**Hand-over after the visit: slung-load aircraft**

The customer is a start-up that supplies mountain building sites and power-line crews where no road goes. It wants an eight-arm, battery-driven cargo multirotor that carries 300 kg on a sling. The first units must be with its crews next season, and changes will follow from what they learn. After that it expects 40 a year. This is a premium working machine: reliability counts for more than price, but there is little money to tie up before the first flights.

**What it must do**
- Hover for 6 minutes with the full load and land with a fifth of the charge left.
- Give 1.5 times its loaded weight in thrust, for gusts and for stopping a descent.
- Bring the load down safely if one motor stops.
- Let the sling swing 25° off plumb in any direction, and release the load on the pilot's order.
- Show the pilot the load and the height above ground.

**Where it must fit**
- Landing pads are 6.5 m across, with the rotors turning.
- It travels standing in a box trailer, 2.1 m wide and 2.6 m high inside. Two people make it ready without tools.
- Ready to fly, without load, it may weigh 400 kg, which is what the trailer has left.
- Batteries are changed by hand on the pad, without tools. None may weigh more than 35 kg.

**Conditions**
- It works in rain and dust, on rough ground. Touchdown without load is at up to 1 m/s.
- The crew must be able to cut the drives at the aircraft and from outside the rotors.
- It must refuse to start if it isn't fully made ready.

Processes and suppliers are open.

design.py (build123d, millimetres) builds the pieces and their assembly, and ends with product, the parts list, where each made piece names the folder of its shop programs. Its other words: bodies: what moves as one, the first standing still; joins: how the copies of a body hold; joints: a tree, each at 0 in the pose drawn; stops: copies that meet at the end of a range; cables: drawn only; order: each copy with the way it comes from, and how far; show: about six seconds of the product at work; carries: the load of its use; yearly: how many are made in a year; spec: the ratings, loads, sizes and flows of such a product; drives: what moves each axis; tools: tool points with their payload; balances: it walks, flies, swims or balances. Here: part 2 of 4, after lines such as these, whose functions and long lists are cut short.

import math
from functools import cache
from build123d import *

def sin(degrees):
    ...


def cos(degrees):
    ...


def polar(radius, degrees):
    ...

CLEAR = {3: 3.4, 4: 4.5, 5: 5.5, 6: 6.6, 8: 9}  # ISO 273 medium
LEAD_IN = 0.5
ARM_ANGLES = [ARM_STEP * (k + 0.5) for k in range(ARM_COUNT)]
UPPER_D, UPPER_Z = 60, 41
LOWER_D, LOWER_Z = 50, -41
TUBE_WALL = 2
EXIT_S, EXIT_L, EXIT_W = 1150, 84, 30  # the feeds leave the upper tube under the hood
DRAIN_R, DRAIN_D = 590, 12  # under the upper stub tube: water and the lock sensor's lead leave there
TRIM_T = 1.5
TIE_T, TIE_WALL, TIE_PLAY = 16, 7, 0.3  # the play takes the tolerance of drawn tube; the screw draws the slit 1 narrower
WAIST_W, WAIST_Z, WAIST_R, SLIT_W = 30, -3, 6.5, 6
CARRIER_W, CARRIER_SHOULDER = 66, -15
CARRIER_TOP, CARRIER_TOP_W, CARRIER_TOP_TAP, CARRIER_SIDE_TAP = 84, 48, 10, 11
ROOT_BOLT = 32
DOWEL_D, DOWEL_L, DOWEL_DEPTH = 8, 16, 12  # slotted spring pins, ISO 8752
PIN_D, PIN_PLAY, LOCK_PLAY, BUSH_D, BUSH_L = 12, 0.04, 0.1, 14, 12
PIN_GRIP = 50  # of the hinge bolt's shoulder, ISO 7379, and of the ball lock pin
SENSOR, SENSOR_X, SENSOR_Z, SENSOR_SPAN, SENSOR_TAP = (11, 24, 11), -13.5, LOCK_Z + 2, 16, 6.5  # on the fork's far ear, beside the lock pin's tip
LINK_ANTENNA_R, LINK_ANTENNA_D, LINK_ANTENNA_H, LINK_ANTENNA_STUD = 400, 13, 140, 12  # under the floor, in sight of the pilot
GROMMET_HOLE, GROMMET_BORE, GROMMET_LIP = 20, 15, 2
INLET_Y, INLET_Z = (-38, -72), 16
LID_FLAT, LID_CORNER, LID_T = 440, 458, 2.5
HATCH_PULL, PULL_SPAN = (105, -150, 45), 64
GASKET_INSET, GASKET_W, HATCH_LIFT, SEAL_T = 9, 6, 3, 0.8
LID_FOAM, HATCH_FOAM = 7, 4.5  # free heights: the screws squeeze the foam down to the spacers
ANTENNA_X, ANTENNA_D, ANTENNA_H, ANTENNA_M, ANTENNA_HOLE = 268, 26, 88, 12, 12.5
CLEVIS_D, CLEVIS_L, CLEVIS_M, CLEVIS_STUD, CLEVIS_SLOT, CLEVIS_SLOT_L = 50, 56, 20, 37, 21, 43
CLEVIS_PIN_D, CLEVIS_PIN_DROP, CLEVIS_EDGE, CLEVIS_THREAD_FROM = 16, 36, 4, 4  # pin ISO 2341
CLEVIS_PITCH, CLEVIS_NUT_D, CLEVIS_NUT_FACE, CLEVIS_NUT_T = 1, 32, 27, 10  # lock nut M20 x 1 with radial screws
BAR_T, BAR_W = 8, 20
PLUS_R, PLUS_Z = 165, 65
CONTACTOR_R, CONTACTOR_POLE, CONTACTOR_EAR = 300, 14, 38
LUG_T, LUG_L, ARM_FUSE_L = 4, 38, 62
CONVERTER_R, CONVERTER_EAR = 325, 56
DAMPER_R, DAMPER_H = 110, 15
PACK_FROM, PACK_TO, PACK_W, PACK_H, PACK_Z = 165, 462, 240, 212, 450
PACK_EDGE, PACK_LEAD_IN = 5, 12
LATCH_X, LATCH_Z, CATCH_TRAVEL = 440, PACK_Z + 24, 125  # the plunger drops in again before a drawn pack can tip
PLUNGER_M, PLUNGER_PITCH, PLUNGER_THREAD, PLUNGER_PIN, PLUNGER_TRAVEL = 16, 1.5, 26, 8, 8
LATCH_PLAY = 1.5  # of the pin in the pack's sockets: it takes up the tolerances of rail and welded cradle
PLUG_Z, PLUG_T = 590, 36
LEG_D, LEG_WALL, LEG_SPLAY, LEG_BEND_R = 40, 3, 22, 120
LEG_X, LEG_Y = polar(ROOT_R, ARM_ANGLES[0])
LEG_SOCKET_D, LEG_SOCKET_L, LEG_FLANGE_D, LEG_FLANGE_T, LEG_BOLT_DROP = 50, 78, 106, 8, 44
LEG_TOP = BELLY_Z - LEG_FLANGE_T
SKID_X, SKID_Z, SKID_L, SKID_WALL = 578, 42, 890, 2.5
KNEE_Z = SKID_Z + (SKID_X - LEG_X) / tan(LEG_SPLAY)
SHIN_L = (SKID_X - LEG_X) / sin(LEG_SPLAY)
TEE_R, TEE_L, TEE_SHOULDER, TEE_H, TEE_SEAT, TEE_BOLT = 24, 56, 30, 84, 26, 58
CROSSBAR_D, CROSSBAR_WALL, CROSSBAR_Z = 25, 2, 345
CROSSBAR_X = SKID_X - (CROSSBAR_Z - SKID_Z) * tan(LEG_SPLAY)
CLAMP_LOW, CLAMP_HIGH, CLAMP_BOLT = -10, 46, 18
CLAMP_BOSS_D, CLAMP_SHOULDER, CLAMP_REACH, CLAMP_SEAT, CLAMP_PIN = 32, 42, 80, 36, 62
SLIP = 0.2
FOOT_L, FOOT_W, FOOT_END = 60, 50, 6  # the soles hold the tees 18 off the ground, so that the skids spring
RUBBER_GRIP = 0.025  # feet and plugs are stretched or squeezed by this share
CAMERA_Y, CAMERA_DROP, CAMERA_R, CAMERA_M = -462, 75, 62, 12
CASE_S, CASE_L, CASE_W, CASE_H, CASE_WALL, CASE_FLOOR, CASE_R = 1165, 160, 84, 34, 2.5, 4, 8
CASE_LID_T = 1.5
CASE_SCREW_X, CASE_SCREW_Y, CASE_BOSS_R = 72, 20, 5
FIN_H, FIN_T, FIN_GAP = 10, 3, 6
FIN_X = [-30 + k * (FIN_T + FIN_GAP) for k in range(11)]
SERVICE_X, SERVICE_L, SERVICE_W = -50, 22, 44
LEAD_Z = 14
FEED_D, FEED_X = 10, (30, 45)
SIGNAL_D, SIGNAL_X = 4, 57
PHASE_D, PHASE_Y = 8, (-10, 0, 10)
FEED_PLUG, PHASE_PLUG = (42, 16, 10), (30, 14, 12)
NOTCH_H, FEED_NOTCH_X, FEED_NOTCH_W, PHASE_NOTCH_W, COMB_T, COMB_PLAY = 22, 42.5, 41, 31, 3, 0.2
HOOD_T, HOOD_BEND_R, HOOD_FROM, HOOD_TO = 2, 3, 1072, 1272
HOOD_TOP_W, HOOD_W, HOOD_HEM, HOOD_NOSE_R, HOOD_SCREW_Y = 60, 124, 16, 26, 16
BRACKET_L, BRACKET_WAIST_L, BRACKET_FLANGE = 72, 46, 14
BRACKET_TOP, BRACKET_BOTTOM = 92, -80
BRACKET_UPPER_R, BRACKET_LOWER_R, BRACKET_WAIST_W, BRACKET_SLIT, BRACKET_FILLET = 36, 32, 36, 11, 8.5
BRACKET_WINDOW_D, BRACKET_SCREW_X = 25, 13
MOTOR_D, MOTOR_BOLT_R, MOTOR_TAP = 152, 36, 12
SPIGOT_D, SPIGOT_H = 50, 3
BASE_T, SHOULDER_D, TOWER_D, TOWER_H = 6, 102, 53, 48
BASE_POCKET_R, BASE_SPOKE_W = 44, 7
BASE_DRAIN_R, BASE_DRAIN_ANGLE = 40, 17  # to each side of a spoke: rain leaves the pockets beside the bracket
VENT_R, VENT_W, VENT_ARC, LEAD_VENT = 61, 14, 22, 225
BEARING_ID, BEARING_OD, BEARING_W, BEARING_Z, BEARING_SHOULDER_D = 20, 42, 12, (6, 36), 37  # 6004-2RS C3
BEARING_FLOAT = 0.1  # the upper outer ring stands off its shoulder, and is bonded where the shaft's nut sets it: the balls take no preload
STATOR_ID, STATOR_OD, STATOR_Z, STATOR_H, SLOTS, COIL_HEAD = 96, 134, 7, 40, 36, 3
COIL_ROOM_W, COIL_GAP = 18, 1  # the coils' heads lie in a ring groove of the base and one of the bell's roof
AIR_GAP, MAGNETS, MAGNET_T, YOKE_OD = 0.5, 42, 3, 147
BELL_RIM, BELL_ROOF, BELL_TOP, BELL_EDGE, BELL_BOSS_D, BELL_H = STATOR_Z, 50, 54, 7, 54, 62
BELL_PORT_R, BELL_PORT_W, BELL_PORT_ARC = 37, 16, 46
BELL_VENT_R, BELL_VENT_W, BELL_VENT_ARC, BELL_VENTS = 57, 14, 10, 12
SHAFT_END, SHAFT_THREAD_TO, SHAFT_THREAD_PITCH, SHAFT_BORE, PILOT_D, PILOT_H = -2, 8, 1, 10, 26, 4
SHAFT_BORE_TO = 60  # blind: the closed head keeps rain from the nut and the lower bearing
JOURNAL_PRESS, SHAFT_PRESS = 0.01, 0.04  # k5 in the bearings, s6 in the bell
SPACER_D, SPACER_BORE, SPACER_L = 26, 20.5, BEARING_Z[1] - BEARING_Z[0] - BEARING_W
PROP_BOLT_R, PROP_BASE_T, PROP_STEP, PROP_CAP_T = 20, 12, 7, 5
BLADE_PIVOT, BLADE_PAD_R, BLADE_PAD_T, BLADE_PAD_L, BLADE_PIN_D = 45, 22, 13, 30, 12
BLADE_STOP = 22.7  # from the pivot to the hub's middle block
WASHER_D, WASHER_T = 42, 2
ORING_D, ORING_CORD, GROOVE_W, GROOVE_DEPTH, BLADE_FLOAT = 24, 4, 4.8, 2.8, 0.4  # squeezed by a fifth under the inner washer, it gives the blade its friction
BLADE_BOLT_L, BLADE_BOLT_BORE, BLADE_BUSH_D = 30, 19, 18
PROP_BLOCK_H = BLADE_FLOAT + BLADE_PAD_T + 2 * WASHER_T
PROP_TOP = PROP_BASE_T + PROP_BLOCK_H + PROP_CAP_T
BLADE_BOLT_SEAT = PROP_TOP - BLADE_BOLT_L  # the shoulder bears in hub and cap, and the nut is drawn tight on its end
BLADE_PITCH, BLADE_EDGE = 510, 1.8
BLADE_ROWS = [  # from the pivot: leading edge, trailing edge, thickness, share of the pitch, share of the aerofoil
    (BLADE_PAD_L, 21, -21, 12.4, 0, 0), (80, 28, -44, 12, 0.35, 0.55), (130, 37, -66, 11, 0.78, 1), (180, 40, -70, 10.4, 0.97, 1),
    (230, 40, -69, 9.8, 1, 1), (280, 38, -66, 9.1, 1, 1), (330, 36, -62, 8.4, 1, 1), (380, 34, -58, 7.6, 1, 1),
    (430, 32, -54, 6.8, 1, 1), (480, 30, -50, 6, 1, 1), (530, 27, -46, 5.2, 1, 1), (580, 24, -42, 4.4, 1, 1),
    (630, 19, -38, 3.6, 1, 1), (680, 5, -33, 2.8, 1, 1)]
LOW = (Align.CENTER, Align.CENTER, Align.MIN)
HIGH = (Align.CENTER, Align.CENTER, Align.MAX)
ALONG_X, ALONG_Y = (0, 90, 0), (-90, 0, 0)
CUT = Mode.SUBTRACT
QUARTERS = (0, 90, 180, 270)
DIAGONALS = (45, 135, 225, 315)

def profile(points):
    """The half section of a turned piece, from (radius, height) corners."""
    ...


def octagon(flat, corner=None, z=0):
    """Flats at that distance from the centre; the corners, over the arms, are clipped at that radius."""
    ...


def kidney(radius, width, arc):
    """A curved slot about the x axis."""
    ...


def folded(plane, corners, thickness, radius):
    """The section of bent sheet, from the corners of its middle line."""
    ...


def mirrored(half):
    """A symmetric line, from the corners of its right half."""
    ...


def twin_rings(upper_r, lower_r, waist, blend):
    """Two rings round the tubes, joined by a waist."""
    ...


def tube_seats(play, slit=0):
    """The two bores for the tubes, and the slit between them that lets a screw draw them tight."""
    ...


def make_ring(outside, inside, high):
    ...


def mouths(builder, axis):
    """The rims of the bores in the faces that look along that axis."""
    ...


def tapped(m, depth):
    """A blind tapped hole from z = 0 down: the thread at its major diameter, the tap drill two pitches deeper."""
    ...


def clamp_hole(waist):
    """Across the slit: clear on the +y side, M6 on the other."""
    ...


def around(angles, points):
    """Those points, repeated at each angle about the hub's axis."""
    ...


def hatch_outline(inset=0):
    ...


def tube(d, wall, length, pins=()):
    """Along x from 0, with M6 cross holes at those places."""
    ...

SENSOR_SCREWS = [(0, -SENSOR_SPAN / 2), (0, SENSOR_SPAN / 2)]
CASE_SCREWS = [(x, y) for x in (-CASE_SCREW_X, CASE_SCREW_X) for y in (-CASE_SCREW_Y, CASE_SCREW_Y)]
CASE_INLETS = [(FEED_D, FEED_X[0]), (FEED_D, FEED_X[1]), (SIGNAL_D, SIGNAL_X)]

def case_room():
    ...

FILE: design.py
@cache
def make_right_controller_case():
    """Open at z = 0, finned outside; the leads come in through two notches."""
    with BuildPart() as case:
        with BuildSketch():
            RectangleRounded(CASE_L, CASE_W, CASE_R)
        extrude(amount=CASE_H)
        with Locations(*[(x, 0, CASE_H) for x in FIN_X]):
            Box(FIN_T, CASE_W, FIN_H, align=LOW)
        extrude(case_room(), amount=CASE_H - CASE_FLOOR, mode=CUT)
        with BuildSketch():
            with Locations(*CASE_SCREWS):
                Circle(CLEAR[5] / 2)
            with Locations((SERVICE_X, 0)):
                RectangleRounded(SERVICE_L, SERVICE_W, 4)
        extrude(amount=CASE_H, mode=CUT)
        with BuildSketch():
            with Locations((FEED_NOTCH_X, CASE_W / 2)):
                Rectangle(FEED_NOTCH_W, 4 * CASE_WALL)
            with Locations((CASE_SCREW_X, 0)):
                Rectangle(4 * CASE_BOSS_R, PHASE_NOTCH_W)
        extrude(amount=NOTCH_H, mode=CUT)
    return case.part


@cache
def make_left_controller_case():
    return mirror(make_right_controller_case(), Plane.XZ)


def lead_comb(middle, width, leads):
    """A rubber comb that fills a notch of the case and holds its leads"""
    with BuildPart() as comb:
        with BuildSketch():
            with Locations((middle, NOTCH_H / 2)):
                Rectangle(width, NOTCH_H)
            for d, x in leads:
                with Locations((x, LEAD_Z)):
                    Circle((d + COMB_PLAY) / 2, mode=CUT)
        extrude(amount=COMB_T)
    return comb.part


@cache
def make_feed_grommet():
    return lead_comb(FEED_NOTCH_X, FEED_NOTCH_W, CASE_INLETS)


@cache
def make_phase_grommet():
    return lead_comb(0, PHASE_NOTCH_W, [(PHASE_D, y) for y in PHASE_Y])


@cache
def make_controller_lid():
    with BuildPart() as lid:
        with BuildSketch():
            RectangleRounded(CASE_L, CASE_W, CASE_R)
            with Locations(*CASE_SCREWS):
                Circle(CLEAR[5] / 2, mode=CUT)
        extrude(amount=CASE_LID_T)
    return lid.part


HOOD_SCREWS = [(CASE_S + x, y) for x in (-CASE_SCREW_X, CASE_SCREW_X) for y in (-HOOD_SCREW_Y, HOOD_SCREW_Y)]
HOOD_EAVE = CARRIER_TOP + HOOD_T / 2 - (HOOD_W - HOOD_TOP_W) / 2
HOOD_LINE = mirrored([(HOOD_TOP_W / 2, CARRIER_TOP + HOOD_T / 2), (HOOD_W / 2, HOOD_EAVE), (HOOD_W / 2, HOOD_HEM)])


@cache
def make_hood():
    with BuildPart() as hood:
        section = folded(Plane.YZ.offset(HOOD_FROM), HOOD_LINE, HOOD_T, HOOD_BEND_R)
        extrude(section, amount=HOOD_TO - HOOD_FROM, dir=(1, 0, 0))
        hem = hood.edges().filter_by(Axis.Y).group_by(Axis.Z)[0].group_by(Axis.X)
        fillet(hem[-1], HOOD_NOSE_R)
        with BuildSketch(Plane.XY.offset(CARRIER_TOP + HOOD_T / 2)):
            with Locations(*HOOD_SCREWS):
                Circle(CLEAR[4] / 2)
            with Locations((CASE_S, 0)), GridLocations(56, 24, 2, 2):
                SlotOverall(40, 6)
        extrude(amount=HOOD_T, both=True, mode=CUT)
    return hood.part


def bracket_outline():
    with BuildSketch() as outline:
        add(twin_rings(BRACKET_UPPER_R, BRACKET_LOWER_R, BRACKET_WAIST_W, BRACKET_FILLET))
        for radius, low, high in ((BRACKET_UPPER_R, UPPER_Z, BRACKET_TOP), (BRACKET_LOWER_R, BRACKET_BOTTOM, LOWER_Z)):
            with Locations((0, (low + high) / 2)):
                Rectangle(2 * radius, high - low)
    return outline.sketch


def bracket_side():
    """Full length at the two motor faces, drawn in between them."""
    with BuildSketch() as side:
        with BuildLine():
            for way in (1, -1):
                low, high = (way * BRACKET_L / 2, BRACKET_BOTTOM + BRACKET_FLANGE), (way * BRACKET_L / 2, BRACKET_TOP - BRACKET_FLANGE)
                ThreePointArc(low, (way * BRACKET_WAIST_L / 2, (BRACKET_TOP + BRACKET_BOTTOM) / 2), high)
                Polyline(high, (high[0], BRACKET_TOP), (0, BRACKET_TOP))
                Polyline(low, (low[0], BRACKET_BOTTOM), (0, BRACKET_BOTTOM))
        make_face()
        with Locations((0, UPPER_Z), (0, LOWER_Z)):
            Circle(BRACKET_WINDOW_D / 2, mode=CUT)
    return side.sketch.clean()


MOTOR_BOLTS = around(DIAGONALS, [(MOTOR_BOLT_R, 0)])
MOTOR_FACES = [Location((0, 0, BRACKET_TOP)), Location((0, 0, BRACKET_BOTTOM), (180, 0, 0))]


@cache
def make_motor_bracket():
    with BuildPart() as bracket:
        with BuildSketch(Plane.YZ):
            add(bracket_outline())
            add(tube_seats(TIE_PLAY, BRACKET_SLIT), mode=CUT)
        extrude(amount=BRACKET_L / 2, both=True)
        extrude(Plane.XZ * bracket_side(), amount=BRACKET_L, both=True, mode=Mode.INTERSECT)
        with Locations(*MOTOR_FACES):
            Cylinder(SPIGOT_D / 2, SPIGOT_H + 0.5, align=HIGH, mode=CUT)
        chamfer(mouths(bracket, Axis.Z), LEAD_IN)
        with Locations(*MOTOR_FACES), Locations(*MOTOR_BOLTS):
            add(tapped(6, MOTOR_TAP), mode=CUT)
        with Locations((BRACKET_SCREW_X, 0, WAIST_Z), (-BRACKET_SCREW_X, 0, WAIST_Z)):
            add(clamp_hole(BRACKET_WAIST_W), mode=CUT)
    return bracket.part


# ---------------------------------------------------------------- motors and propellers

SEAT_R = (STATOR_ID - 0.1) / 2
SPIGOT_R = (SPIGOT_D - 0.08) / 2
RACE_SEAT_R = (BEARING_OD + 0.02) / 2  # H7
STATOR_TOP = STATOR_Z + STATOR_H
COIL_FLOOR, COIL_ROOF = STATOR_Z - COIL_HEAD - COIL_GAP, STATOR_TOP + COIL_HEAD + COIL_GAP
BASE_OUTSIDE = [(SPIGOT_R - LEAD_IN, -SPIGOT_H), (SPIGOT_R, LEAD_IN - SPIGOT_H), (SPIGOT_R, 0), (MOTOR_D / 2 - 2, 0), (MOTOR_D / 2, 2), (MOTOR_D / 2, BASE_T), (SHOULDER_D / 2, BASE_T),
                (SHOULDER_D / 2, STATOR_Z), (SEAT_R, STATOR_Z), (SEAT_R, STATOR_TOP - LEAD_IN), (SEAT_R - LEAD_IN, STATOR_TOP), (TOWER_D / 2, STATOR_TOP), (TOWER_D / 2, TOWER_H)]
BASE_BORE = [(RACE_SEAT_R + LEAD_IN, TOWER_H), (RACE_SEAT_R, TOWER_H - LEAD_IN), (RACE_SEAT_R, BEARING_Z[1] - BEARING_FLOAT), (BEARING_SHOULDER_D / 2, BEARING_Z[1] - BEARING_FLOAT),
             (BEARING_SHOULDER_D / 2, BEARING_Z[0] + BEARING_W), (RACE_SEAT_R, BEARING_Z[0] + BEARING_W), (RACE_SEAT_R, LEAD_IN - SPIGOT_H), (RACE_SEAT_R + LEAD_IN, -SPIGOT_H)]
BASE_DRAINS = [polar(BASE_DRAIN_R, spoke + side * BASE_DRAIN_ANGLE) for spoke in QUARTERS for side in (-1, 1)]


def base_pocket():
    """One of four, between the spokes that carry the stator's seat."""
    with BuildSketch() as pocket:
        Circle(BASE_POCKET_R)
        Circle(TOWER_D / 2 + 0.5, mode=CUT)
        with Locations((BASE_SPOKE_W / 2, BASE_SPOKE_W / 2)):
            Rectangle(MOTOR_D, MOTOR_D, align=Align.MIN, mode=Mode.INTERSECT)
        fillet(pocket.vertices(), 6.5)
    return pocket.sketch


def coil_room(radius):
    """A ring groove for the coils' heads, along the vents at that radius."""
    with BuildSketch() as room:
        Circle(radius + COIL_ROOM_W / 2)
        Circle(radius - COIL_ROOM_W / 2, mode=CUT)
    return room.sketch


@cache
def make_motor_base():
    with BuildPart() as base:
        revolve(profile(BASE_OUTSIDE + BASE_BORE))
        with BuildSketch(Plane.XY.offset(BASE_T)):
            with PolarLocations(0, 4):
                add(base_pocket())
        extrude(amount=TOWER_H, mode=CUT)
        extrude(Plane.XY.offset(COIL_FLOOR) * coil_room(VENT_R), amount=BASE_T - COIL_FLOOR, mode=CUT)
        with BuildSketch():
            with PolarLocations(0, 8):
                add(kidney(VENT_R, VENT_W, VENT_ARC))
            with Locations(*MOTOR_BOLTS, *BASE_DRAINS):
                Circle(CLEAR[6] / 2)
        extrude(amount=BASE_T, mode=CUT)
    return base.part


PHASE_HOLES = [polar(VENT_R, LEAD_VENT - across) for across in PHASE_Y]


@cache
def make_motor_grommet():
    """Fills one vent of the base, and holds the three phase leads"""
    with BuildPart() as grommet:
        with BuildSketch():
            add(kidney(VENT_R, VENT_W, VENT_ARC), rotation=LEAD_VENT)
            with Locations(*PHASE_HOLES):
                Circle((PHASE_D + COMB_PLAY) / 2, mode=CUT)
        extrude(amount=COMB_T)
    return grommet.part


BELL_OUTSIDE = [(MOTOR_D / 2, BELL_RIM), (MOTOR_D / 2, BELL_TOP - BELL_EDGE), (MOTOR_D / 2 - BELL_EDGE, BELL_TOP), (BELL_BOSS_D / 2, BELL_TOP), (BELL_BOSS_D / 2, BELL_H)]
BELL_INSIDE = [(BEARING_ID / 2 + LEAD_IN, BELL_H), (BEARING_ID / 2, BELL_H - LEAD_IN), (BEARING_ID / 2, BELL_ROOF), (YOKE_OD / 2 - 6, BELL_ROOF),
               (YOKE_OD / 2 - 3, STATOR_TOP), (YOKE_OD / 2, STATOR_TOP), (YOKE_OD / 2, BELL_RIM + LEAD_IN), (YOKE_OD / 2 + LEAD_IN, BELL_RIM)]
PROP_BOLTS = around(DIAGONALS, [(PROP_BOLT_R, 0)])


@cache
def make_motor_bell():
    with BuildPart() as bell:
        revolve(profile(BELL_OUTSIDE + BELL_INSIDE))
        extrude(Plane.XY.offset(BELL_ROOF) * coil_room(BELL_VENT_R), amount=COIL_ROOF - BELL_ROOF, mode=CUT)
        with BuildSketch(Plane.XY.offset(BELL_ROOF)):
            with PolarLocations(0, 4, 45):
                add(kidney(BELL_PORT_R, BELL_PORT_W, BELL_PORT_ARC))  # a key reaches the motor's screws through these
            with PolarLocations(0, BELL_VENTS):
                add(kidney(BELL_VENT_R, BELL_VENT_W, BELL_VENT_ARC))
            with Locations(*PROP_BOLTS):
                Circle(3)
        extrude(amount=BELL_H - BELL_ROOF, mode=CUT)
    return bell.part


SHAFT_R, PILOT_R = BEARING_ID / 2, (PILOT_D - 0.06) / 2
SHAFT_SEATS = [(SHAFT_R, SHAFT_THREAD_TO), (SHAFT_R + JOURNAL_PRESS / 2, SHAFT_THREAD_TO + 1), (SHAFT_R + JOURNAL_PRESS / 2, BELL_ROOF),
               (SHAFT_R + SHAFT_PRESS / 2, BELL_ROOF + 1), (SHAFT_R + SHAFT_PRESS / 2, BELL_H)]
SHAFT_OUTSIDE = [(SHAFT_R - 0.8, SHAFT_END), (SHAFT_R, SHAFT_END + 0.8), *SHAFT_SEATS, (PILOT_R, BELL_H), (PILOT_R, BELL_H + PILOT_H - LEAD_IN), (PILOT_R - LEAD_IN, BELL_H + PILOT_H)]
SHAFT_INSIDE = [(0, BELL_H + PILOT_H), (0, SHAFT_BORE_TO + 0.3 * SHAFT_BORE), (SHAFT_BORE / 2, SHAFT_BORE_TO), (SHAFT_BORE / 2, SHAFT_END)]


@cache
def make_motor_shaft():
    with BuildPart() as shaft:
        revolve(profile(SHAFT_OUTSIDE + SHAFT_INSIDE))
    return shaft.part


@cache
def make_bearing_spacer():
    """Between the inner rings, so that the nut clamps them without loading the balls"""
    return make_ring(SPACER_D, SPACER_BORE, SPACER_L)


PROP_PIVOTS = [(BLADE_PIVOT, 0), (-BLADE_PIVOT, 0)]
PROP_SADDLE = BELL_BOSS_D + 1


def oring_grooves():
    with BuildSketch() as grooves:
        with Locations(*PROP_PIVOTS):
            Circle((ORING_D + ORING_CORD + GROOVE_W) / 2)
            Circle((ORING_D + ORING_CORD - GROOVE_W) / 2, mode=CUT)
    return grooves.sketch


@cache
def make_propeller_hub():
    with BuildPart() as hub:
        with BuildSketch(Plane.XY.offset(-PROP_STEP)):
            SlotCenterToCenter(2 * BLADE_PIVOT, 2 * BLADE_PAD_R)
        extrude(amount=PROP_STEP + PROP_BASE_T)
        Box(PROP_SADDLE, 2 * BLADE_PAD_R, PROP_STEP, align=HIGH, mode=CUT)
        Box(2 * (BLADE_PIVOT - BLADE_STOP), 2 * BLADE_PAD_R, PROP_BASE_T + PROP_BLOCK_H, align=LOW)
        Cylinder(PILOT_D / 2, PILOT_H + 0.5, align=LOW, mode=CUT)
        chamfer(mouths(hub, Axis.Z), LEAD_IN)
        Cylinder(BEARING_ID / 2, PROP_TOP, align=LOW, mode=CUT)
        with Locations(*PROP_BOLTS):
            Cylinder(CLEAR[6] / 2, PROP_TOP, align=LOW, mode=CUT)
        with Locations(*[(x, y, BLADE_BOLT_SEAT) for x, y in PROP_PIVOTS]):
            Cylinder(BLADE_PIN_D / 2, PROP_BASE_T, align=LOW, mode=CUT)
            Cylinder(BLADE_BOLT_BORE / 2, PROP_BASE_T + PROP_STEP, align=HIGH, mode=CUT)
        extrude(Plane.XY.offset(PROP_BASE_T) * oring_grooves(), amount=-GROOVE_DEPTH, mode=CUT)
    return hub.part

@cache
def make_propeller_cap():
    with BuildPart() as cap:
        with BuildSketch():
            SlotCenterToCenter(2 * BLADE_PIVOT, 2 * BLADE_PAD_R)
            Circle(BEARING_ID / 2, mode=CUT)
            for d, points in ((CLEAR[6], PROP_BOLTS), (BLADE_PIN_D + 0.1, PROP_PIVOTS)):
                with Locations(*points):
                    Circle(d / 2, mode=CUT)
        extrude(amount=PROP_CAP_T)
    return cap.part


@cache
def make_friction_washer():
    with BuildPart() as washer:
        Cylinder(WASHER_D / 2, WASHER_T, align=LOW)
        Cylinder((BLADE_PIN_D + 0.4) / 2, WASHER_T, align=LOW, mode=CUT)
    return washer.part


def half_thickness(row, u):
    """That of an aerofoil with blunt edges, at the share u of its chord."""
    thick, foil = row[3], row[5]
    return BLADE_EDGE / 2 + (thick - BLADE_EDGE) / 2 * (foil * 2.6 * u ** 0.5 * (1 - u) + (1 - foil) * (4 * u * (1 - u)) ** 0.4)


def blade_section(row):
    """A slice along the cambered mean line, set to the helix of the pitch."""
    x, lead, trail, _, twist, foil = row
    slope = twist * BLADE_PITCH / (math.tau * (x + BLADE_PIVOT))
    back, face, steps = [], [], list(range(11))
    for k in steps:
        u = (1 - cos(18 * k)) / 2
        y = lead + (trail - lead) * u
        z = slope * y + foil * 0.16 * (lead - trail) * (u * (1 - u) - 0.2)
        back.append((x, y, z + half_thickness(row, u)))
        face.append((x, y, z - half_thickness(row, u)))
    return Face(Wire([Edge.make_spline(back, parameters=steps), Edge.make_line(back[-1], face[-1]), Edge.make_spline(face[::-1], parameters=steps), Edge.make_line(face[0], back[0])]))


@cache
def make_anticlockwise_blade():
    """Carbon laminate, with a bush bonded in its root, as propeller makers sell it in balanced pairs."""
    with BuildPart() as blade:
        with BuildSketch():
            Circle(BLADE_PAD_R)
            Rectangle(BLADE_PAD_L, 2 * BLADE_PAD_R, align=(Align.MIN, Align.CENTER))
            Circle(BLADE_BUSH_D / 2, mode=CUT)
        extrude(amount=BLADE_PAD_T / 2, both=True)
        loft([blade_section(row) for row in BLADE_ROWS])
    return blade.part


@cache
def make_clockwise_blade():
    return mirror(make_anticlockwise_blade(), Plane.XZ)


# ---------------------------------------------------------------- landing gear

LEG_DOWN = Vector(sin(LEG_SPLAY), 0, -cos(LEG_SPLAY))
LEG_KNEE = Vector(0, 0, KNEE_Z - LEG_TOP)
CLAMP_ON_SHIN = (KNEE_Z - CROSSBAR_Z) / cos(LEG_SPLAY)
LEG_HOLES = [(Vector(0, 0, LEG_FLANGE_T - LEG_BOLT_DROP), Vector(1, 0, 0)), (LEG_KNEE + LEG_DOWN * (CLAMP_ON_SHIN - CLAMP_BOLT), Vector(0, 1, 0)),
             (LEG_KNEE + LEG_DOWN * (SHIN_L - TEE_BOLT), Vector(0, 1, 0))]


@cache
def make_leg():
    with BuildPart() as leg:
        with BuildLine() as path:
            FilletPolyline((0, 0, 0), LEG_KNEE, LEG_KNEE + LEG_DOWN * (SHIN_L - TEE_SEAT), radius=LEG_BEND_R)
        with BuildSketch():
            Circle(LEG_D / 2)
            Circle(LEG_D / 2 - LEG_WALL, mode=CUT)
        sweep(path=path.line)
        for at, way in LEG_HOLES:
            with Locations(Plane(at, z_dir=way)):
                Cylinder(CLEAR[6] / 2, 2 * LEG_D, mode=CUT)
    return leg.part


LEG_SOCKET_OUTSIDE = [(LEG_FLANGE_D / 2, 0), (LEG_FLANGE_D / 2, -LEG_FLANGE_T), (LEG_SOCKET_D / 2 + 4, -LEG_FLANGE_T), (LEG_SOCKET_D / 2, -LEG_FLANGE_T - 4),
                      (LEG_SOCKET_D / 2, 1 - LEG_SOCKET_L), (LEG_SOCKET_D / 2 - 1, -LEG_SOCKET_L)]
LEG_SOCKET_BORE = [((LEG_D + SLIP) / 2 + 1, -LEG_SOCKET_L), ((LEG_D + SLIP) / 2, 1 - LEG_SOCKET_L), ((LEG_D + SLIP) / 2, -LEG_FLANGE_T), (LEG_D / 2 - LEG_WALL, -LEG_FLANGE_T), (LEG_D / 2 - LEG_WALL, 0)]
LEG_SOCKET_HOLES = around(ARM_ANGLES, [(ROOT_BOLT * math.sqrt(2), 0)])  # four serve on the legs of one diagonal, four on those of the other


@cache
def make_leg_socket():
    with BuildPart() as socket:
        revolve(profile(LEG_SOCKET_OUTSIDE + LEG_SOCKET_BORE))
        with Locations(*LEG_SOCKET_HOLES):
            Cylinder(CLEAR[8] / 2, LEG_FLANGE_T, align=HIGH, mode=CUT)
        with Locations((0, 0, -LEG_BOLT_DROP)):
            Cylinder(CLEAR[6] / 2, LEG_FLANGE_D, rotation=ALONG_X, mode=CUT)
    return socket.part


SKID_PINS = [SKID_L / 2 - LEG_Y, SKID_L / 2 + LEG_Y]
CROSSBAR_L = 2 * (CROSSBAR_X - CLAMP_SEAT)
CROSSBAR_PINS = [CLAMP_PIN - CLAMP_SEAT, CROSSBAR_L - CLAMP_PIN + CLAMP_SEAT]


@cache
def make_skid():
    return tube(LEG_D, SKID_WALL, SKID_L, SKID_PINS)


@cache
def make_crossbar():
    return tube(CROSSBAR_D, CROSSBAR_WALL, CROSSBAR_L, CROSSBAR_PINS)


@cache
def make_skid_tee():
    """The skid runs along y, the leg comes down along z."""
    with BuildPart() as tee:
        with BuildSketch(Plane.XZ):
            Circle(TEE_R)
            Rectangle(2 * TEE_R, TEE_SHOULDER, align=(Align.CENTER, Align.MIN))
        extrude(amount=TEE_L / 2, both=True)
        Cylinder(TEE_R - 0.5, TEE_H, align=LOW)
        Cylinder((LEG_D + SLIP) / 2, TEE_L, rotation=ALONG_Y, mode=CUT)
        with Locations((0, 0, TEE_SEAT)):
            Cylinder((LEG_D + SLIP) / 2, TEE_H, align=LOW, mode=CUT)
        chamfer(mouths(tee, Axis.Y) + [edge for edge in mouths(tee, Axis.Z) if edge.center().Z > TEE_BOLT], LEAD_IN)
        Cylinder(CLEAR[6] / 2, TEE_L, rotation=ALONG_X, mode=CUT)
        with Locations((0, 0, TEE_BOLT)):
            Cylinder(CLEAR[6] / 2, TEE_L, rotation=ALONG_Y, mode=CUT)
    return tee.part


CLAMP_BOSS = Plane((0, 0, 0), x_dir=(0, 1, 0), z_dir=(cos(LEG_SPLAY), 0, sin(LEG_SPLAY)))


def clamp_outline(reach):
    with BuildSketch() as outline:
        Circle(TEE_R)
        Rectangle(reach, CLAMP_BOSS_D + 2, align=(Align.MIN, Align.CENTER))
        fillet([v for v in outline.vertices() if 0 < v.X < TEE_R], BRACKET_FILLET)
    return outline.sketch


@cache
def make_crossbar_clamp():
    """The leg runs along z, the crossbar leaves toward +x."""
    with BuildPart() as clamp:
        extrude(Plane.XY.offset(CLAMP_LOW) * clamp_outline(CLAMP_REACH), amount=CLAMP_HIGH - CLAMP_LOW)
        split(bisect_by=CLAMP_BOSS.offset(CLAMP_SHOULDER), keep=Keep.BOTTOM)
        with Locations(CLAMP_BOSS.offset(CLAMP_SHOULDER)):
            Cylinder(CLAMP_BOSS_D / 2, CLAMP_REACH - CLAMP_SHOULDER, align=LOW)
        with Locations(CLAMP_BOSS.offset(CLAMP_SEAT)):
            Cylinder((CROSSBAR_D + SLIP) / 2, CLAMP_REACH, align=LOW, mode=CUT)
        Cylinder((LEG_D + SLIP) / 2, 4 * CLAMP_HIGH, mode=CUT)
        chamfer(mouths(clamp, Axis.Z) + clamp.faces().sort_by(Axis((0, 0, 0), CLAMP_BOSS.z_dir))[-1].inner_wires()[0].edges(), LEAD_IN)
        with Locations((0, 0, CLAMP_BOLT), CLAMP_BOSS.z_dir * CLAMP_PIN):
            Cylinder(CLEAR[6] / 2, 4 * TEE_R, rotation=ALONG_Y, mode=CUT)
    return clamp.part


# ---------------------------------------------------------------- standard parts

CAP_HEAD = {5: (8.5, 5, 4), 6: (10, 6, 5)}  # ISO 4762: across, high, key
BUTTON_HEAD = {3: (5.7, 1.65, 2), 4: (7.6, 2.2, 2.5), 5: (9.5, 2.75, 3), 6: (10.5, 3.3, 4), 8: (14, 4.4, 5)}  # ISO 7380


def shank(m, length):
    return [(0, -length), (m / 2 - 0.1 * m, -length), (m / 2, 0.1 * m - length), (m / 2, 0)]


def socket_screw(outline, top, key):
    with BuildPart() as screw:
        revolve(profile(outline))
        with BuildSketch(Plane.XY.offset(top)):
            RegularPolygon(key / 2, 6, major_radius=False)
        extrude(amount=-0.6 * key, mode=CUT)
    return screw.part


@cache
def make_cap_screw(m, length):
    d, high, key = CAP_HEAD[m]
    return socket_screw(shank(m, length) + [(d / 2, 0), (d / 2, high - 0.5), (d / 2 - 0.5, high), (0, high)], high, key)


@cache
def make_button_screw(m, length):
    d, high, key = BUTTON_HEAD[m]
    return socket_screw(shank(m, length) + [(d / 2, 0), (d / 2, 0.15 * high), (0.42 * d, 0.55 * high), (0.62 * key, high), (0, high)], high, key)


SHOULDER_NECK, SHOULDER_THREAD = 3, 16  # ISO 7379


@cache
def make_shoulder_screw(length):
    """Shoulder 12, M10; the head bears on z = 0."""
    r, neck, end = (PIN_D - PIN_PLAY) / 2, -length - SHOULDER_NECK, -length - SHOULDER_THREAD
    return socket_screw([(0, end), (4.1, end), (5, end + 0.9), (5, neck), (4, neck), (4, -length), (r, -length), (r, 0), (9, 0), (9, 7.3), (8.3, 8), (0, 8)], 8, 6)


LOCK_TIP, LOCK_COLLAR, LOCK_HANDLE, LOCK_BUTTON = 11, (17, 3), (28, 18), 10


@cache
def make_lock_pin():
    """The collar bears on z = 0. Two balls stand out behind the far ear until the button is pressed; they are left out"""
    r, end, (collar_d, collar_t) = (PIN_D - PIN_PLAY) / 2, -PIN_GRIP - LOCK_TIP, LOCK_COLLAR
    with BuildPart() as pin:
        revolve(profile([(0, end), (r - 1.8, end), (r, end + 1.8), (r, 0), (collar_d / 2, 0), (collar_d / 2, collar_t), (PIN_D / 2, collar_t),
                         (PIN_D / 2, collar_t + LOCK_HANDLE[1] / 2), (0, collar_t + LOCK_HANDLE[1] / 2)]))
    return pin.part


@cache
def make_lock_pin_handle():
    with BuildPart() as handle:
        with BuildSketch(Plane.XY.offset(LOCK_COLLAR[1])):
            Circle(LOCK_HANDLE[0] / 2)
        extrude(amount=LOCK_HANDLE[1])
        fillet(handle.edges().filter_by(GeomType.CIRCLE), 1.5)
        with Locations((0, 0, LOCK_COLLAR[1])):
            Cylinder(PIN_D / 2, LOCK_HANDLE[1] / 2, align=LOW, mode=CUT)
            Cylinder(LOCK_BUTTON / 2, LOCK_HANDLE[1], align=LOW, mode=CUT)
    return handle.part


@cache
def make_lock_pin_button():
    with BuildPart() as button:
        with Locations((0, 0, LOCK_COLLAR[1] + LOCK_HANDLE[1] - 2)):
            Cylinder(LOCK_BUTTON / 2, 7, align=LOW)
        fillet(button.edges().sort_by(Axis.Z)[-1], 0.6)
    return button.part


PLUNGER_FLATS, PLUNGER_HEX, PLUNGER_KNOB = 19, 8, (31, 29)


@cache
def make_plunger_body():
    with BuildPart() as body:
        revolve(profile(shank(PLUNGER_M, PLUNGER_THREAD) + [(0, 0)]))
        with BuildSketch():
            RegularPolygon(PLUNGER_FLATS / 2, 6, major_radius=False)
        extrude(amount=PLUNGER_HEX)
        Cylinder(PLUNGER_PIN / 2 + 0.03, 4 * PLUNGER_THREAD, mode=CUT)
    return body.part


@cache
def make_plunger_pin():
    low, r, high = PLUNGER_HEX + 0.3, PLUNGER_KNOB[0] / 2, PLUNGER_KNOB[1]
    with BuildPart() as pin:
        with Locations((0, 0, -PLUNGER_THREAD - PLUNGER_TRAVEL)):
            Cylinder(PLUNGER_PIN / 2, PLUNGER_THREAD + PLUNGER_TRAVEL + low + 1, align=LOW)
        chamfer(pin.edges().group_by(Axis.Z)[0], 0.08 * PLUNGER_PIN)
        with BuildSketch(Plane.XZ):
            with BuildLine():
                neck = Spline((0.62 * r, low), (0.94 * r, low + 0.55 * high), tangents=((-0.1, 1), (1, 0.9)))
                rim = ThreePointArc(neck @ 1, (r, low + 0.65 * high), (0.93 * r, low + 0.76 * high))
                crown = Spline(rim @ 1, (0, low + high), tangents=((-0.6, 0.5), (-1, 0)))
                Polyline(crown @ 1, (0, low), neck @ 0)
            make_face()
        revolve(axis=Axis.Z)
    return pin.part


@cache
def make_spring_pin():
    """Its slot faces -x, along the load."""
    r, wall = DOWEL_D / 2, 1.5
    with BuildPart() as pin:
        revolve(profile([(r - wall, 0), (r - wall / 2, 0), (r, -1.8), (r, 1.8 - DOWEL_L), (r - wall / 2, -DOWEL_L), (r - wall, -DOWEL_L)]))
        Box(DOWEL_D, 1, DOWEL_L, align=(Align.MAX, Align.CENTER, Align.MAX), mode=CUT)
    return pin.part


@cache
def make_oring():
    with BuildPart() as ring:
        Torus((ORING_D + ORING_CORD) / 2, ORING_CORD / 2)
    return ring.part


@cache
def make_nut(m, flats, high, collar=0):
    with BuildPart() as nut:
        with BuildSketch():
            RegularPolygon(flats / 2, 6, major_radius=False)
        extrude(amount=high)
        if collar:
            Cylinder(0.47 * flats, high + collar, align=LOW)
        Cylinder(m / 2, high + collar, align=LOW, mode=CUT)
    return nut.part


NUT_SLOT_W, NUT_SLOT_DEPTH, NUT_SCREW_M, NUT_SCREW_Z = 4, 2, 5, 5.8


@cache
def make_clevis_nut():
    """Bears on z = 0. Three radial screws lock it on the stud's thread, so the swinging load can't work it off"""
    r = CLEVIS_NUT_D / 2
    with BuildPart() as nut:
        Cylinder(r, CLEVIS_NUT_T, align=LOW)
        chamfer(nut.edges().group_by(Axis.Z)[0], r - CLEVIS_NUT_FACE / 2)
        Cylinder(CLEVIS_M / 2, CLEVIS_NUT_T, align=LOW, mode=CUT)
        with PolarLocations(r, 3, 60):
            Box(2 * NUT_SLOT_DEPTH, NUT_SLOT_W, CLEVIS_NUT_T, align=LOW, mode=CUT)
        with PolarLocations(r, 3), Locations((0, 0, NUT_SCREW_Z)):
            Cylinder(NUT_SCREW_M / 2, 2, rotation=ALONG_X, mode=CUT)  # the screws, a little sunk
            Cylinder(NUT_SCREW_M / 4, 4, rotation=ALONG_X, mode=CUT)
    return nut.part


@cache
def make_standoff(m, flats, high, stud=0):
    with BuildPart() as standoff:
        with BuildSketch():
            RegularPolygon(flats / 2, 6, major_radius=False)
        extrude(amount=high)
        if stud:
            Cylinder(m / 2, stud, align=HIGH)
        with Locations((0, 0, high)):
            Cylinder(m / 2, high - 0.8 * bool(stud), align=HIGH, mode=CUT)
    return standoff.part


CLEVIS_PIN_L, CLEVIS_PIN_HOLE_Z, R_CLIP_D = 60, 54, 4
CLEVIS_WASHER = (22, CLEVIS_PIN_D + 0.1, 1.5)  # DIN 988: it takes up the pin's end play


@cache
def make_clevis_pin():
    r = CLEVIS_PIN_D / 2
    with BuildPart() as pin:
        revolve(profile([(0, -CLEVIS_PIN_L), (r - 1.2, -CLEVIS_PIN_L), (r, 3 - CLEVIS_PIN_L), (r, 0), (12.5, 0), (12.5, 2.9), (10.9, 4.5), (0, 4.5)]))
        with Locations((0, 0, -CLEVIS_PIN_HOLE_Z)):
            Cylinder(R_CLIP_D / 2, 4 * r, rotation=ALONG_X, mode=CUT)
    return pin.part


@cache
def make_r_clip():
    grip, loop, bend, y = (CLEVIS_PIN_D + R_CLIP_D) / 2 + 0.05, 2.4 * R_CLIP_D, 2 * R_CLIP_D, 3.2 * R_CLIP_D
    x = math.sqrt((grip + bend) ** 2 - y ** 2)
    back = -x - math.sqrt((bend + loop) ** 2 - (y - loop) ** 2)
    f, g, tip = loop / (loop + bend), grip / (grip + bend), 78 + back - loop - R_CLIP_D / 2
    with BuildPart() as clip:
        with BuildLine() as wire:
            Line((tip, 0), (back, 0))
            a = TangentArc((back, 0), (back + f * (-x - back), loop + f * (y - loop)), tangent=(-1, 0))
            b = TangentArc(a @ 1, (-g * x, g * y), tangent=a % 1)
            c = TangentArc(b @ 1, (g * x, g * y), tangent=b % 1)
            TangentArc(c @ 1, (x + 0.77 * bend, y - 0.64 * bend), tangent=c % 1)
        with BuildSketch(Plane((tip, 0, 0), z_dir=(-1, 0, 0))):
            Circle(R_CLIP_D / 2)
        sweep(path=wire.line)
    return clip.part


@cache
def make_tube_plug(d):
    r = (d / 2 - TUBE_WALL) * (1 + RUBBER_GRIP)
    with BuildPart() as plug:
        revolve(profile([(0, 0), (r - 4, 0), (r - 4, -17), (r - 1.5, -17), (r, -15), (r, 0), (d / 2, 0), (d / 2, 3), (d / 2 - 2, 5), (0, 5)]))
    return plug.part


@cache
def make_foot():
    """Pushed over the skid's end, which lies on z = 0; the sole is toward -y."""
    with BuildPart() as foot:
        with BuildSketch(Plane.XY.offset(FOOT_END)) as section:
            Circle(FOOT_W / 2)
            Rectangle(FOOT_W, SKID_Z, align=(Align.CENTER, Align.MAX))
            fillet(section.vertices().group_by(Axis.Y)[0], 2 * FOOT_END)
        extrude(amount=-FOOT_L)
        fillet(foot.edges().group_by(Axis.Z)[-1], FOOT_END)
        chamfer(foot.edges().group_by(Axis.Z)[0], 3)
        Cylinder(LEG_D / 2 * (1 - RUBBER_GRIP), FOOT_L, align=HIGH, mode=CUT)
    return foot.part


@cache
def make_grommet(wall, outside):
    r, lip = GROMMET_HOLE / 2, outside / 2
    with BuildPart() as grommet:
        revolve(profile([(GROMMET_BORE / 2, GROMMET_LIP), (lip - 1, GROMMET_LIP), (lip, 0), (r, 0), (r, -wall), (lip, -wall), (lip - 1, -wall - GROMMET_LIP), (GROMMET_BORE / 2, -wall - GROMMET_LIP)]))
    return grommet.part


def trim(hole):
    """Lines a hole in the -y side of an upper tube"""
    with BuildPart() as lining:
        with BuildSketch(Plane.XZ):
            add(hole)
            add(offset(hole, -TRIM_T, mode=Mode.PRIVATE), mode=CUT)
        extrude(amount=UPPER_D)
        Cylinder(UPPER_D / 2 + 1, 2 * EXIT_L, rotation=ALONG_X, mode=Mode.INTERSECT)
        Cylinder(UPPER_D / 2 - TUBE_WALL - 1, 2 * EXIT_L, rotation=ALONG_X, mode=CUT)
    return lining.part


@cache
def make_edge_trim():
    return trim(SlotOverall(EXIT_L, EXIT_W))


@cache
def make_drain_grommet():
    return trim(Circle(DRAIN_D / 2))


CASE_Y = CARRIER_W / 2 + CASE_LID_T


@cache
def make_strap():
    """A wide cable tie round hood and controllers."""
    fin, hood, top = CASE_Y + CASE_H + FIN_H, (HOOD_W + HOOD_T) / 2, CARRIER_TOP + HOOD_T
    half = [(fin, LOWER_Z - CASE_W / 2), (fin, LOWER_Z + CASE_W / 2), (hood, HOOD_EAVE + 0.3), (HOOD_TOP_W / 2 + 0.3, top)]
    with BuildPart() as strap:
        with BuildSketch(Plane.YZ):
            inside = Polygon(*mirrored(half[::-1])[::-1], align=None)
            offset(amount=1.6)
            add(inside, mode=CUT)
        extrude(amount=4.5, both=True)
        with Locations((0, 0, top)):
            Box(13, 14, 9, align=LOW)
    return strap.part


@cache
def make_lid_gasket():
    with BuildPart() as gasket:
        with BuildSketch():
            add(octagon(LID_FLAT - GASKET_INSET, LID_CORNER - GASKET_INSET))
            add(octagon(LID_FLAT - GASKET_INSET - GASKET_W, LID_CORNER - GASKET_INSET - GASKET_W), mode=CUT)
        extrude(amount=LID_FOAM)
    return gasket.part


@cache
def make_hatch_gasket():
    with BuildPart() as gasket:
        with BuildSketch():
            add(hatch_outline(0.5))
            add(hatch_outline(0.5 + GASKET_W), mode=CUT)
        extrude(amount=HATCH_FOAM)
    return gasket.part


@cache
def make_vent():
    with BuildPart() as vent:
        revolve(profile([(0, -10), (ANTENNA_M / 2, -10), (ANTENNA_M / 2, 0), (14, 0), (14, 3), (10, 6), (0, 7)]))
    return vent.part


@cache
def make_hatch_pull():
    with BuildPart() as pull:
        with BuildSketch(Plane.XZ) as side:
            Rectangle(PULL_SPAN + 12, 18, align=(Align.CENTER, Align.MIN))
            Rectangle(PULL_SPAN - 12, 12, align=(Align.CENTER, Align.MIN), mode=CUT)
            fillet(side.vertices().group_by(Axis.Y)[-1], 8)
        extrude(amount=6, both=True)
        with GridLocations(PULL_SPAN, 0, 2, 1):
            Cylinder(2, 10, align=LOW, mode=CUT)
    return pull.part


# ---------------------------------------------------------------- bought units

RACE_D = 27


@cache
def make_bearing_outer():
    """With its balls and both seals."""
    r, seal = BEARING_OD / 2, BEARING_SHOULDER_D / 2 - 1
    with BuildPart() as ring:
        revolve(profile([(RACE_D / 2 + 0.05, 0.4), (seal, 0.4), (seal, 0), (r, 0), (r, BEARING_W), (seal, BEARING_W), (seal, BEARING_W - 0.4), (RACE_D / 2 + 0.05, BEARING_W - 0.4)]))
    return ring.part


NUT_T = 6


@cache
def make_shaft_nut():
    """DIN 981 KM4."""
    with BuildPart() as nut:
        revolve(profile([(SHAFT_R, 0), (16, 0), (16, NUT_T - 1.7), (13, NUT_T), (SHAFT_R, NUT_T)]))
        with PolarLocations(16, 4):
            Box(4, 4, NUT_T, align=LOW, mode=CUT)
    return nut.part


@cache
def make_motor_stator():
    """Laminations, with a coil round each tooth."""
    with BuildPart() as stator:
        with BuildSketch(Plane.XY.offset(STATOR_Z)):
            Circle(STATOR_OD / 2)
            with PolarLocations(STATOR_OD / 2, SLOTS, 180 / SLOTS):
                Rectangle(30, 2, mode=CUT)
            Circle(STATOR_ID / 2, mode=CUT)
        extrude(amount=STATOR_H)
        with Locations((0, 0, STATOR_Z + STATOR_H / 2)), PolarLocations(VENT_R - 2.5, SLOTS):
            Box(11, 8, STATOR_H + 2 * COIL_HEAD)
    return stator.part


@cache
def make_motor_magnet_ring():
    inner = STATOR_OD / 2 + AIR_GAP
    with BuildPart() as ring:
        with BuildSketch(Plane.XY.offset(STATOR_TOP)):
            Circle((YOKE_OD - 0.1) / 2)
            Circle(inner + MAGNET_T, mode=CUT)
            with PolarLocations(inner + MAGNET_T / 2, MAGNETS):
                Rectangle(MAGNET_T, 8.5)
        extrude(amount=-STATOR_H)
    return ring.part


STAGE_Z, TERMINAL_X, TERMINAL_Y = 24, 64, 24
SERVICE_SOCKET = (14, 34, 14)
CONTACTS = {FEED_D: (8, 14), SIGNAL_D: (3, 4), PHASE_D: (6, 7)}  # for each size of lead, its plug's pin: across, long


@cache
def make_power_stage():
    """Board, transistors against the case's floor, capacitors and terminals; the same either way up."""
    with BuildPart() as stage:
        with Locations((0, 0, STAGE_Z)):
            Box(2 * (CASE_SCREW_X - CASE_BOSS_R - 1), CASE_W - 10, 2, align=LOW)
            with Locations((14, 0, 2)), GridLocations(15, 14, 6, 5):
                Box(10, 12, CASE_H - CASE_FLOOR - STAGE_Z - 2, align=LOW)
            with Locations((-5, 0)), GridLocations(20, 21, 2, 3):
                Cylinder(9, 20, align=HIGH)
            with Locations((SERVICE_X, 0)):
                Box(*SERVICE_SOCKET, align=LOW)
            with Locations(*[(x, 0) for x in FEED_X]):
                Box(FEED_D, 2 * TERMINAL_Y, 16, align=HIGH)
            with Locations((SIGNAL_X, TERMINAL_Y - 3), (SIGNAL_X, 3 - TERMINAL_Y)):
                Box(8, 6, 14, align=HIGH)
            with Locations(*[(TERMINAL_X - 4, y) for y in PHASE_Y]):
                Box(8, PHASE_D, 15, align=HIGH)
        sockets = [(d, Location((x, side * TERMINAL_Y, LEAD_Z), (-90 * side, 0, 0))) for d, x in CASE_INLETS for side in (1, -1)]
        for d, place in sockets + [(PHASE_D, Location((TERMINAL_X, y, LEAD_Z), ALONG_X)) for y in PHASE_Y]:
            with Locations(place):
                Cylinder(CONTACTS[d][0] / 2, CONTACTS[d][1], align=HIGH, mode=CUT)
    return stage.part


def lead_plug(size, middle, leads, reach):
    """Its grip stands on the case at z = 0; the barrels pass the rubber comb, and the pins enter the driver's sockets"""
    with BuildPart() as plug:
        with Locations((middle, 0)):
            Box(*size, align=LOW)
        chamfer(plug.edges().filter_by(Axis.Z), 2)
        for d, x in leads:
            with Locations((x, 0)):
                Cylinder(d / 2, reach, align=HIGH)
                Cylinder(CONTACTS[d][0] / 2, reach + CONTACTS[d][1], align=HIGH)
    return plug.part


@cache
def make_feed_plug():
    return lead_plug(FEED_PLUG, FEED_NOTCH_X, CASE_INLETS, CASE_W / 2 - TERMINAL_Y)


@cache
def make_phase_plug():
    return lead_plug(PHASE_PLUG, 0, [(PHASE_D, y) for y in PHASE_Y], CASE_L / 2 - TERMINAL_X)


@cache
def make_lock_sensor():
    """Its coil, at the top, sees the pin's tip only when the balls are through"""
    with BuildPart() as sensor:
        with BuildSketch():
            RectangleRounded(*SENSOR[:2], 1.5)
            with Locations(*SENSOR_SCREWS):
                Circle(CLEAR[3] / 2, mode=CUT)
        extrude(amount=SENSOR[2])
    return sensor.part


@cache
def make_service_plug():
    with BuildPart() as plug:
        with BuildSketch(Plane.XY.offset(STAGE_Z + 2)):
            with Locations((SERVICE_X, 0)):
                RectangleRounded(SERVICE_L - 0.4, SERVICE_W - 0.4, 4)
        extrude(amount=CASE_H + FIN_H - STAGE_Z - 4)
        chamfer(plug.edges().group_by(Axis.Z)[-1], 1.5)
        with Locations((SERVICE_X, 0, STAGE_Z)):
            Box(*SERVICE_SOCKET, align=LOW, mode=CUT)
    return plug.part


PLUG_Y, PLUG_H = sum(INLET_Y) / 2, 54
SHROUD_D, SHROUD_L, POLE_D = 22, 26, 11  # the contacts of pack and plug lie deeper than a finger reaches
POLES = [Location((PACK_TO, y, PLUG_Z + PLUG_H / 2), ALONG_X) for y in INLET_Y]


@cache
def make_battery_pack():
    with BuildPart() as pack:
        with Locations(((PACK_FROM + PACK_TO) / 2, 0, PACK_Z)):
            Box(PACK_TO - PACK_FROM, PACK_W, PACK_H, align=LOW)
        chamfer(pack.edges().filter_by(Axis.Z).group_by(Axis.X)[0], PACK_LEAD_IN)
        chamfer(pack.edges().filter_by(Axis.Z, reverse=True) + pack.edges().filter_by(Axis.Z).group_by(Axis.X)[-1], PACK_EDGE)
        with BuildSketch(Plane.YZ.offset(PACK_TO)):
            with Locations((82, PACK_Z + PACK_H / 2)), GridLocations(14, 0, 4, 1):
                Rectangle(7, PACK_H - 50)
        extrude(amount=-4, mode=CUT)  # cooling ribs
        with BuildSketch(Plane.XZ.offset(-20)):
            with Locations((PACK_TO, PACK_Z + PACK_H / 2)):
                RectangleRounded(68, 150, 16)
                RectangleRounded(44, 120, 6, mode=CUT)
        extrude(amount=11, both=True)  # handle
        with Locations(*POLES):
            Cylinder(SHROUD_D / 2, SHROUD_L, align=HIGH, mode=CUT)
            with Locations((0, 0, -SHROUD_L)):
                Cylinder(POLE_D / 2, SHROUD_L - 8, align=LOW)
        with Locations(*[Location((x, side * PACK_W / 2, LATCH_Z), (-90 * side, 0, 0)) for x in (LATCH_X, LATCH_X - CATCH_TRAVEL) for side in (1, -1)]):
            Cylinder((PLUNGER_PIN + LATCH_PLAY) / 2, PLUNGER_TRAVEL + 1, align=HIGH, mode=CUT)  # steel sockets in the case
    return pack.part


@cache
def make_pack_plug():
    with BuildPart() as plug:
        with Locations((PACK_TO + PLUG_T / 2, PLUG_Y, PLUG_Z)):
            Box(PLUG_T, 72, PLUG_H, align=LOW)
        chamfer(plug.edges(), 4)
        with Locations(*POLES):
            Cylinder(SHROUD_D / 2, SHROUD_L - 2, align=HIGH)
            Cylinder(POLE_D / 2, SHROUD_L - 2, align=HIGH, mode=CUT)
    return plug.part


POLE_Z, POLE_TAP, EAR_T = PLUS_Z + BAR_T, 12, 5


@cache
def make_contactor():
    with BuildPart() as contactor:
        with BuildSketch():
            SlotCenterToCenter(2 * CONTACTOR_EAR, 18, rotation=90)
            with GridLocations(0, 2 * CONTACTOR_EAR, 1, 2):
                Circle(CLEAR[5] / 2, mode=CUT)
        extrude(amount=EAR_T)
        Cylinder(28, POLE_Z - 8, align=LOW)
        with GridLocations(2 * CONTACTOR_POLE, 0, 2, 1):
            Cylinder(10, POLE_Z, align=LOW)
            with Locations((0, 0, POLE_Z)):
                Cylinder(4, POLE_TAP, align=HIGH, mode=CUT)
    return contactor.part


FUSE_SPAN = CONTACTOR_R - CONTACTOR_POLE - PLUS_R


@cache
def make_main_fuse():
    with BuildPart() as fuse:
        with BuildSketch():
            SlotCenterToCenter(FUSE_SPAN, 20)
            with GridLocations(FUSE_SPAN, 0, 2, 1):
                Circle(4.2, mode=CUT)
        extrude(amount=LUG_T)
        with Locations((0, 0, LUG_T / 2)):
            Cylinder(13, 52, rotation=ALONG_X)
    return fuse.part


@cache
def make_lug(d, length=LUG_L):
    """A crimped cable lug for M8; the cable leaves along +x."""
    with BuildPart() as lug:
        with BuildSketch():
            Circle(9.5)
            Rectangle(length - 12, 19, align=(Align.MIN, Align.CENTER))
            Circle(4.2, mode=CUT)
        extrude(amount=LUG_T)
        with Locations((length, 0, d / 2 + 0.5)):
            Cylinder(d / 2, 20, rotation=ALONG_X, align=HIGH)
    return lug.part


@cache
def make_arm_fuse():
    """A cable limiter: a lug with a fuse between its tang and its barrel, slim enough to pass the cross bolt in the tube."""
    with BuildPart() as fuse:
        add(make_lug(FEED_D + 1, ARM_FUSE_L))
        with Locations((14, 0, (FEED_D + 2) / 2)):
            Cylinder(8, 30, rotation=ALONG_X, align=LOW)
    return fuse.part


POST_TAP = 15


@cache
def make_busbar_post(high):
    with BuildPart() as post:
        with BuildSketch():
            RegularPolygon(11, 6, major_radius=False, rotation=30)
        extrude(amount=high)
        with Locations((0, 0, 0), (0, 0, high - POST_TAP)):
            Cylinder(4, POST_TAP, align=LOW, mode=CUT)
    return post.part


CONVERTER = (60, 96, 30)


@cache
def make_dc_converter():
    with BuildPart() as converter:
        with BuildSketch():
            RectangleRounded(CONVERTER[0], 2 * CONVERTER_EAR + 14, 5)
            with GridLocations(0, 2 * CONVERTER_EAR, 1, 2):
                Circle(CLEAR[4] / 2, mode=CUT)
        extrude(amount=3)
        Box(*CONVERTER, align=LOW)
        with Locations((0, 0, CONVERTER[2])), GridLocations(7, 0, 8, 1):
            Box(3.5, CONVERTER[1] - 40, 8, align=HIGH, mode=CUT)
    return converter.part

PILOT, RADIO, RECEIVER, REMOTE = (94, 44, 30), (56, 44, 20), (56, 44, 16), (44, 44, 18)
PILOT_AT, RADIO_AT, RECEIVER_AT, REMOTE_AT = (0, -6), (-48, -70), (48, -70), (-84, -6)
SOCKET_PITCH, SOCKET_ROW = 12, 16


@cache
def make_module(size):
    """A cased avionics unit, with two rows of sockets on its top."""
    with BuildPart() as unit:
        Box(*size, align=LOW)
        fillet(unit.edges().filter_by(Axis.Z), 5)
        with Locations((0, 0, size[2])), GridLocations(SOCKET_PITCH, 2 * SOCKET_ROW, size[0] // (2 * SOCKET_PITCH + 6) * 2 + 1, 2):
            Box(9, 4, 1, align=HIGH, mode=CUT)
    return unit.part


DAMPER_D, DAMPER_PLATE, DAMPER_NUT = 15, 1.5, 6


@cache
def make_damper_foot():
    with BuildPart() as foot:
        revolve(profile(shank(4, 10) + [(DAMPER_D / 2 - 0.3, 0), (DAMPER_D / 2 - 0.3, DAMPER_PLATE), (0, DAMPER_PLATE)]))
    return foot.part


@cache
def make_damper_top():
    low, nut = DAMPER_H - DAMPER_PLATE, DAMPER_H - DAMPER_NUT
    with BuildPart() as top:
        revolve(profile([(0, nut - 1), (3, nut - 1), (3, low), (DAMPER_D / 2 - 0.3, low), (DAMPER_D / 2 - 0.3, DAMPER_H), (2, DAMPER_H), (2, nut), (0, nut)]))
    return top.part


@cache
def make_damper_rubber():
    with BuildPart() as rubber:
        with Locations((0, 0, DAMPER_H / 2)):
            Cylinder(DAMPER_D / 2, DAMPER_H - 2 * DAMPER_PLATE)
        with Locations((0, 0, DAMPER_H)):
            Cylinder(3, DAMPER_NUT + 1, align=HIGH, mode=CUT)
    return rubber.part


SWITCH_M, SWITCH_BARREL, SWITCH_DEEP = 22, 13, 47


@cache
def make_stop_button():
    with BuildPart() as button:
        revolve(profile([(0, -SWITCH_BARREL), (SWITCH_M / 2, -SWITCH_BARREL), (SWITCH_M / 2, 0), (14.8, 0), (14.8, 11), (9, 11), (9, 20), (20, 20), (20, 30), (17, 36), (10, 39), (0, 39)]))
    return button.part


@cache
def make_arming_switch():
    with BuildPart() as switch:
        revolve(profile([(0, -SWITCH_BARREL), (SWITCH_M / 2, -SWITCH_BARREL), (SWITCH_M / 2, 0), (15, 0), (15, 7.5), (13.5, 9), (0, 9)]))
        Box(2, 8, 24, align=LOW)
        with BuildSketch(Plane.YZ):
            with Locations((0, 32)):
                RectangleRounded(24, 20, 7)
        extrude(amount=1, both=True)  # the key
    return switch.part


@cache
def make_switch_contacts():
    with BuildPart() as contacts:
        with Locations((0, 0, -SWITCH_BARREL)):
            Box(29.5, 29.5, 8)
            Box(20, 38, SWITCH_DEEP - SWITCH_BARREL, align=HIGH)
            Cylinder(SWITCH_M / 2, 4, align=LOW, mode=CUT)
    return contacts.part


ANTENNA_STUD = 24


@cache
def make_antenna():
    r = ANTENNA_D / 2
    with BuildPart() as antenna:
        revolve(profile([(0, -ANTENNA_STUD), (ANTENNA_M / 2, -ANTENNA_STUD), (ANTENNA_M / 2, 0), (r + 2, 0), (r + 2, 16), (r, 20), (r - 1, ANTENNA_H), (0, ANTENNA_H)]))
        fillet(antenna.edges().group_by(Axis.Z)[-1], 6)
    return antenna.part


@cache
def make_link_antenna():
    r, base = LINK_ANTENNA_D / 2, ANTENNA_M / 2 + 4
    with BuildPart() as antenna:
        revolve(profile([(0, -LINK_ANTENNA_STUD), (ANTENNA_M / 2, -LINK_ANTENNA_STUD), (ANTENNA_M / 2, 0), (base, 0), (base, 10), (r, 16), (r - 1, LINK_ANTENNA_H), (0, LINK_ANTENNA_H)]))
        fillet(antenna.edges().group_by(Axis.Z)[-1], 4)
    return antenna.part


YOKE_T, YOKE_W, TRUNNION_D, CAMERA_STUD, LENS_D = 20, 54, 20, 17, 50


@cache
def make_camera_yoke():
    """Hangs from z = 0; the tilt motor sits in one cheek."""
    with BuildPart() as yoke:
        with BuildSketch(Plane.YZ):
            Rectangle(YOKE_W, CAMERA_DROP, align=(Align.CENTER, Align.MAX))
            with Locations((0, -CAMERA_DROP)):
                Circle(YOKE_W / 2 + 6)
        extrude(amount=CAMERA_R + 2 + YOKE_T, both=True)
        chamfer(yoke.edges().filter_by(Axis.Y).group_by(Axis.Z)[-1], 16)
        with Locations((0, 0, -CAMERA_DROP)):
            Box(2 * CAMERA_R + 4, 2 * YOKE_W, 2 * CAMERA_R + 4, mode=CUT)
            Cylinder((TRUNNION_D + 0.1) / 2, 2 * CAMERA_R + YOKE_T + 1, rotation=ALONG_X, mode=CUT)
        Cylinder(CAMERA_M / 2, CAMERA_STUD, align=LOW)
    return yoke.part


@cache
def make_camera_head():
    with BuildPart() as head:
        Sphere(CAMERA_R, rotation=ALONG_X)
        Cylinder(TRUNNION_D / 2, 2 * CAMERA_R + YOKE_T, rotation=ALONG_X)
        Cylinder(LENS_D / 2 + 6, CAMERA_R, rotation=ALONG_Y, align=HIGH)
        with Locations((32, 0, 26)):
            Cylinder(9, CAMERA_R - 10, rotation=ALONG_Y, align=HIGH)  # rangefinder
        with Locations((0, -CAMERA_R, 0)):
            Cylinder(LENS_D / 2, 6, rotation=ALONG_Y, align=LOW, mode=CUT)
    return head.part


@cache
def make_camera_lens():
    with BuildPart() as lens:
        Cylinder(LENS_D / 2, 3, align=LOW)
    return lens.part
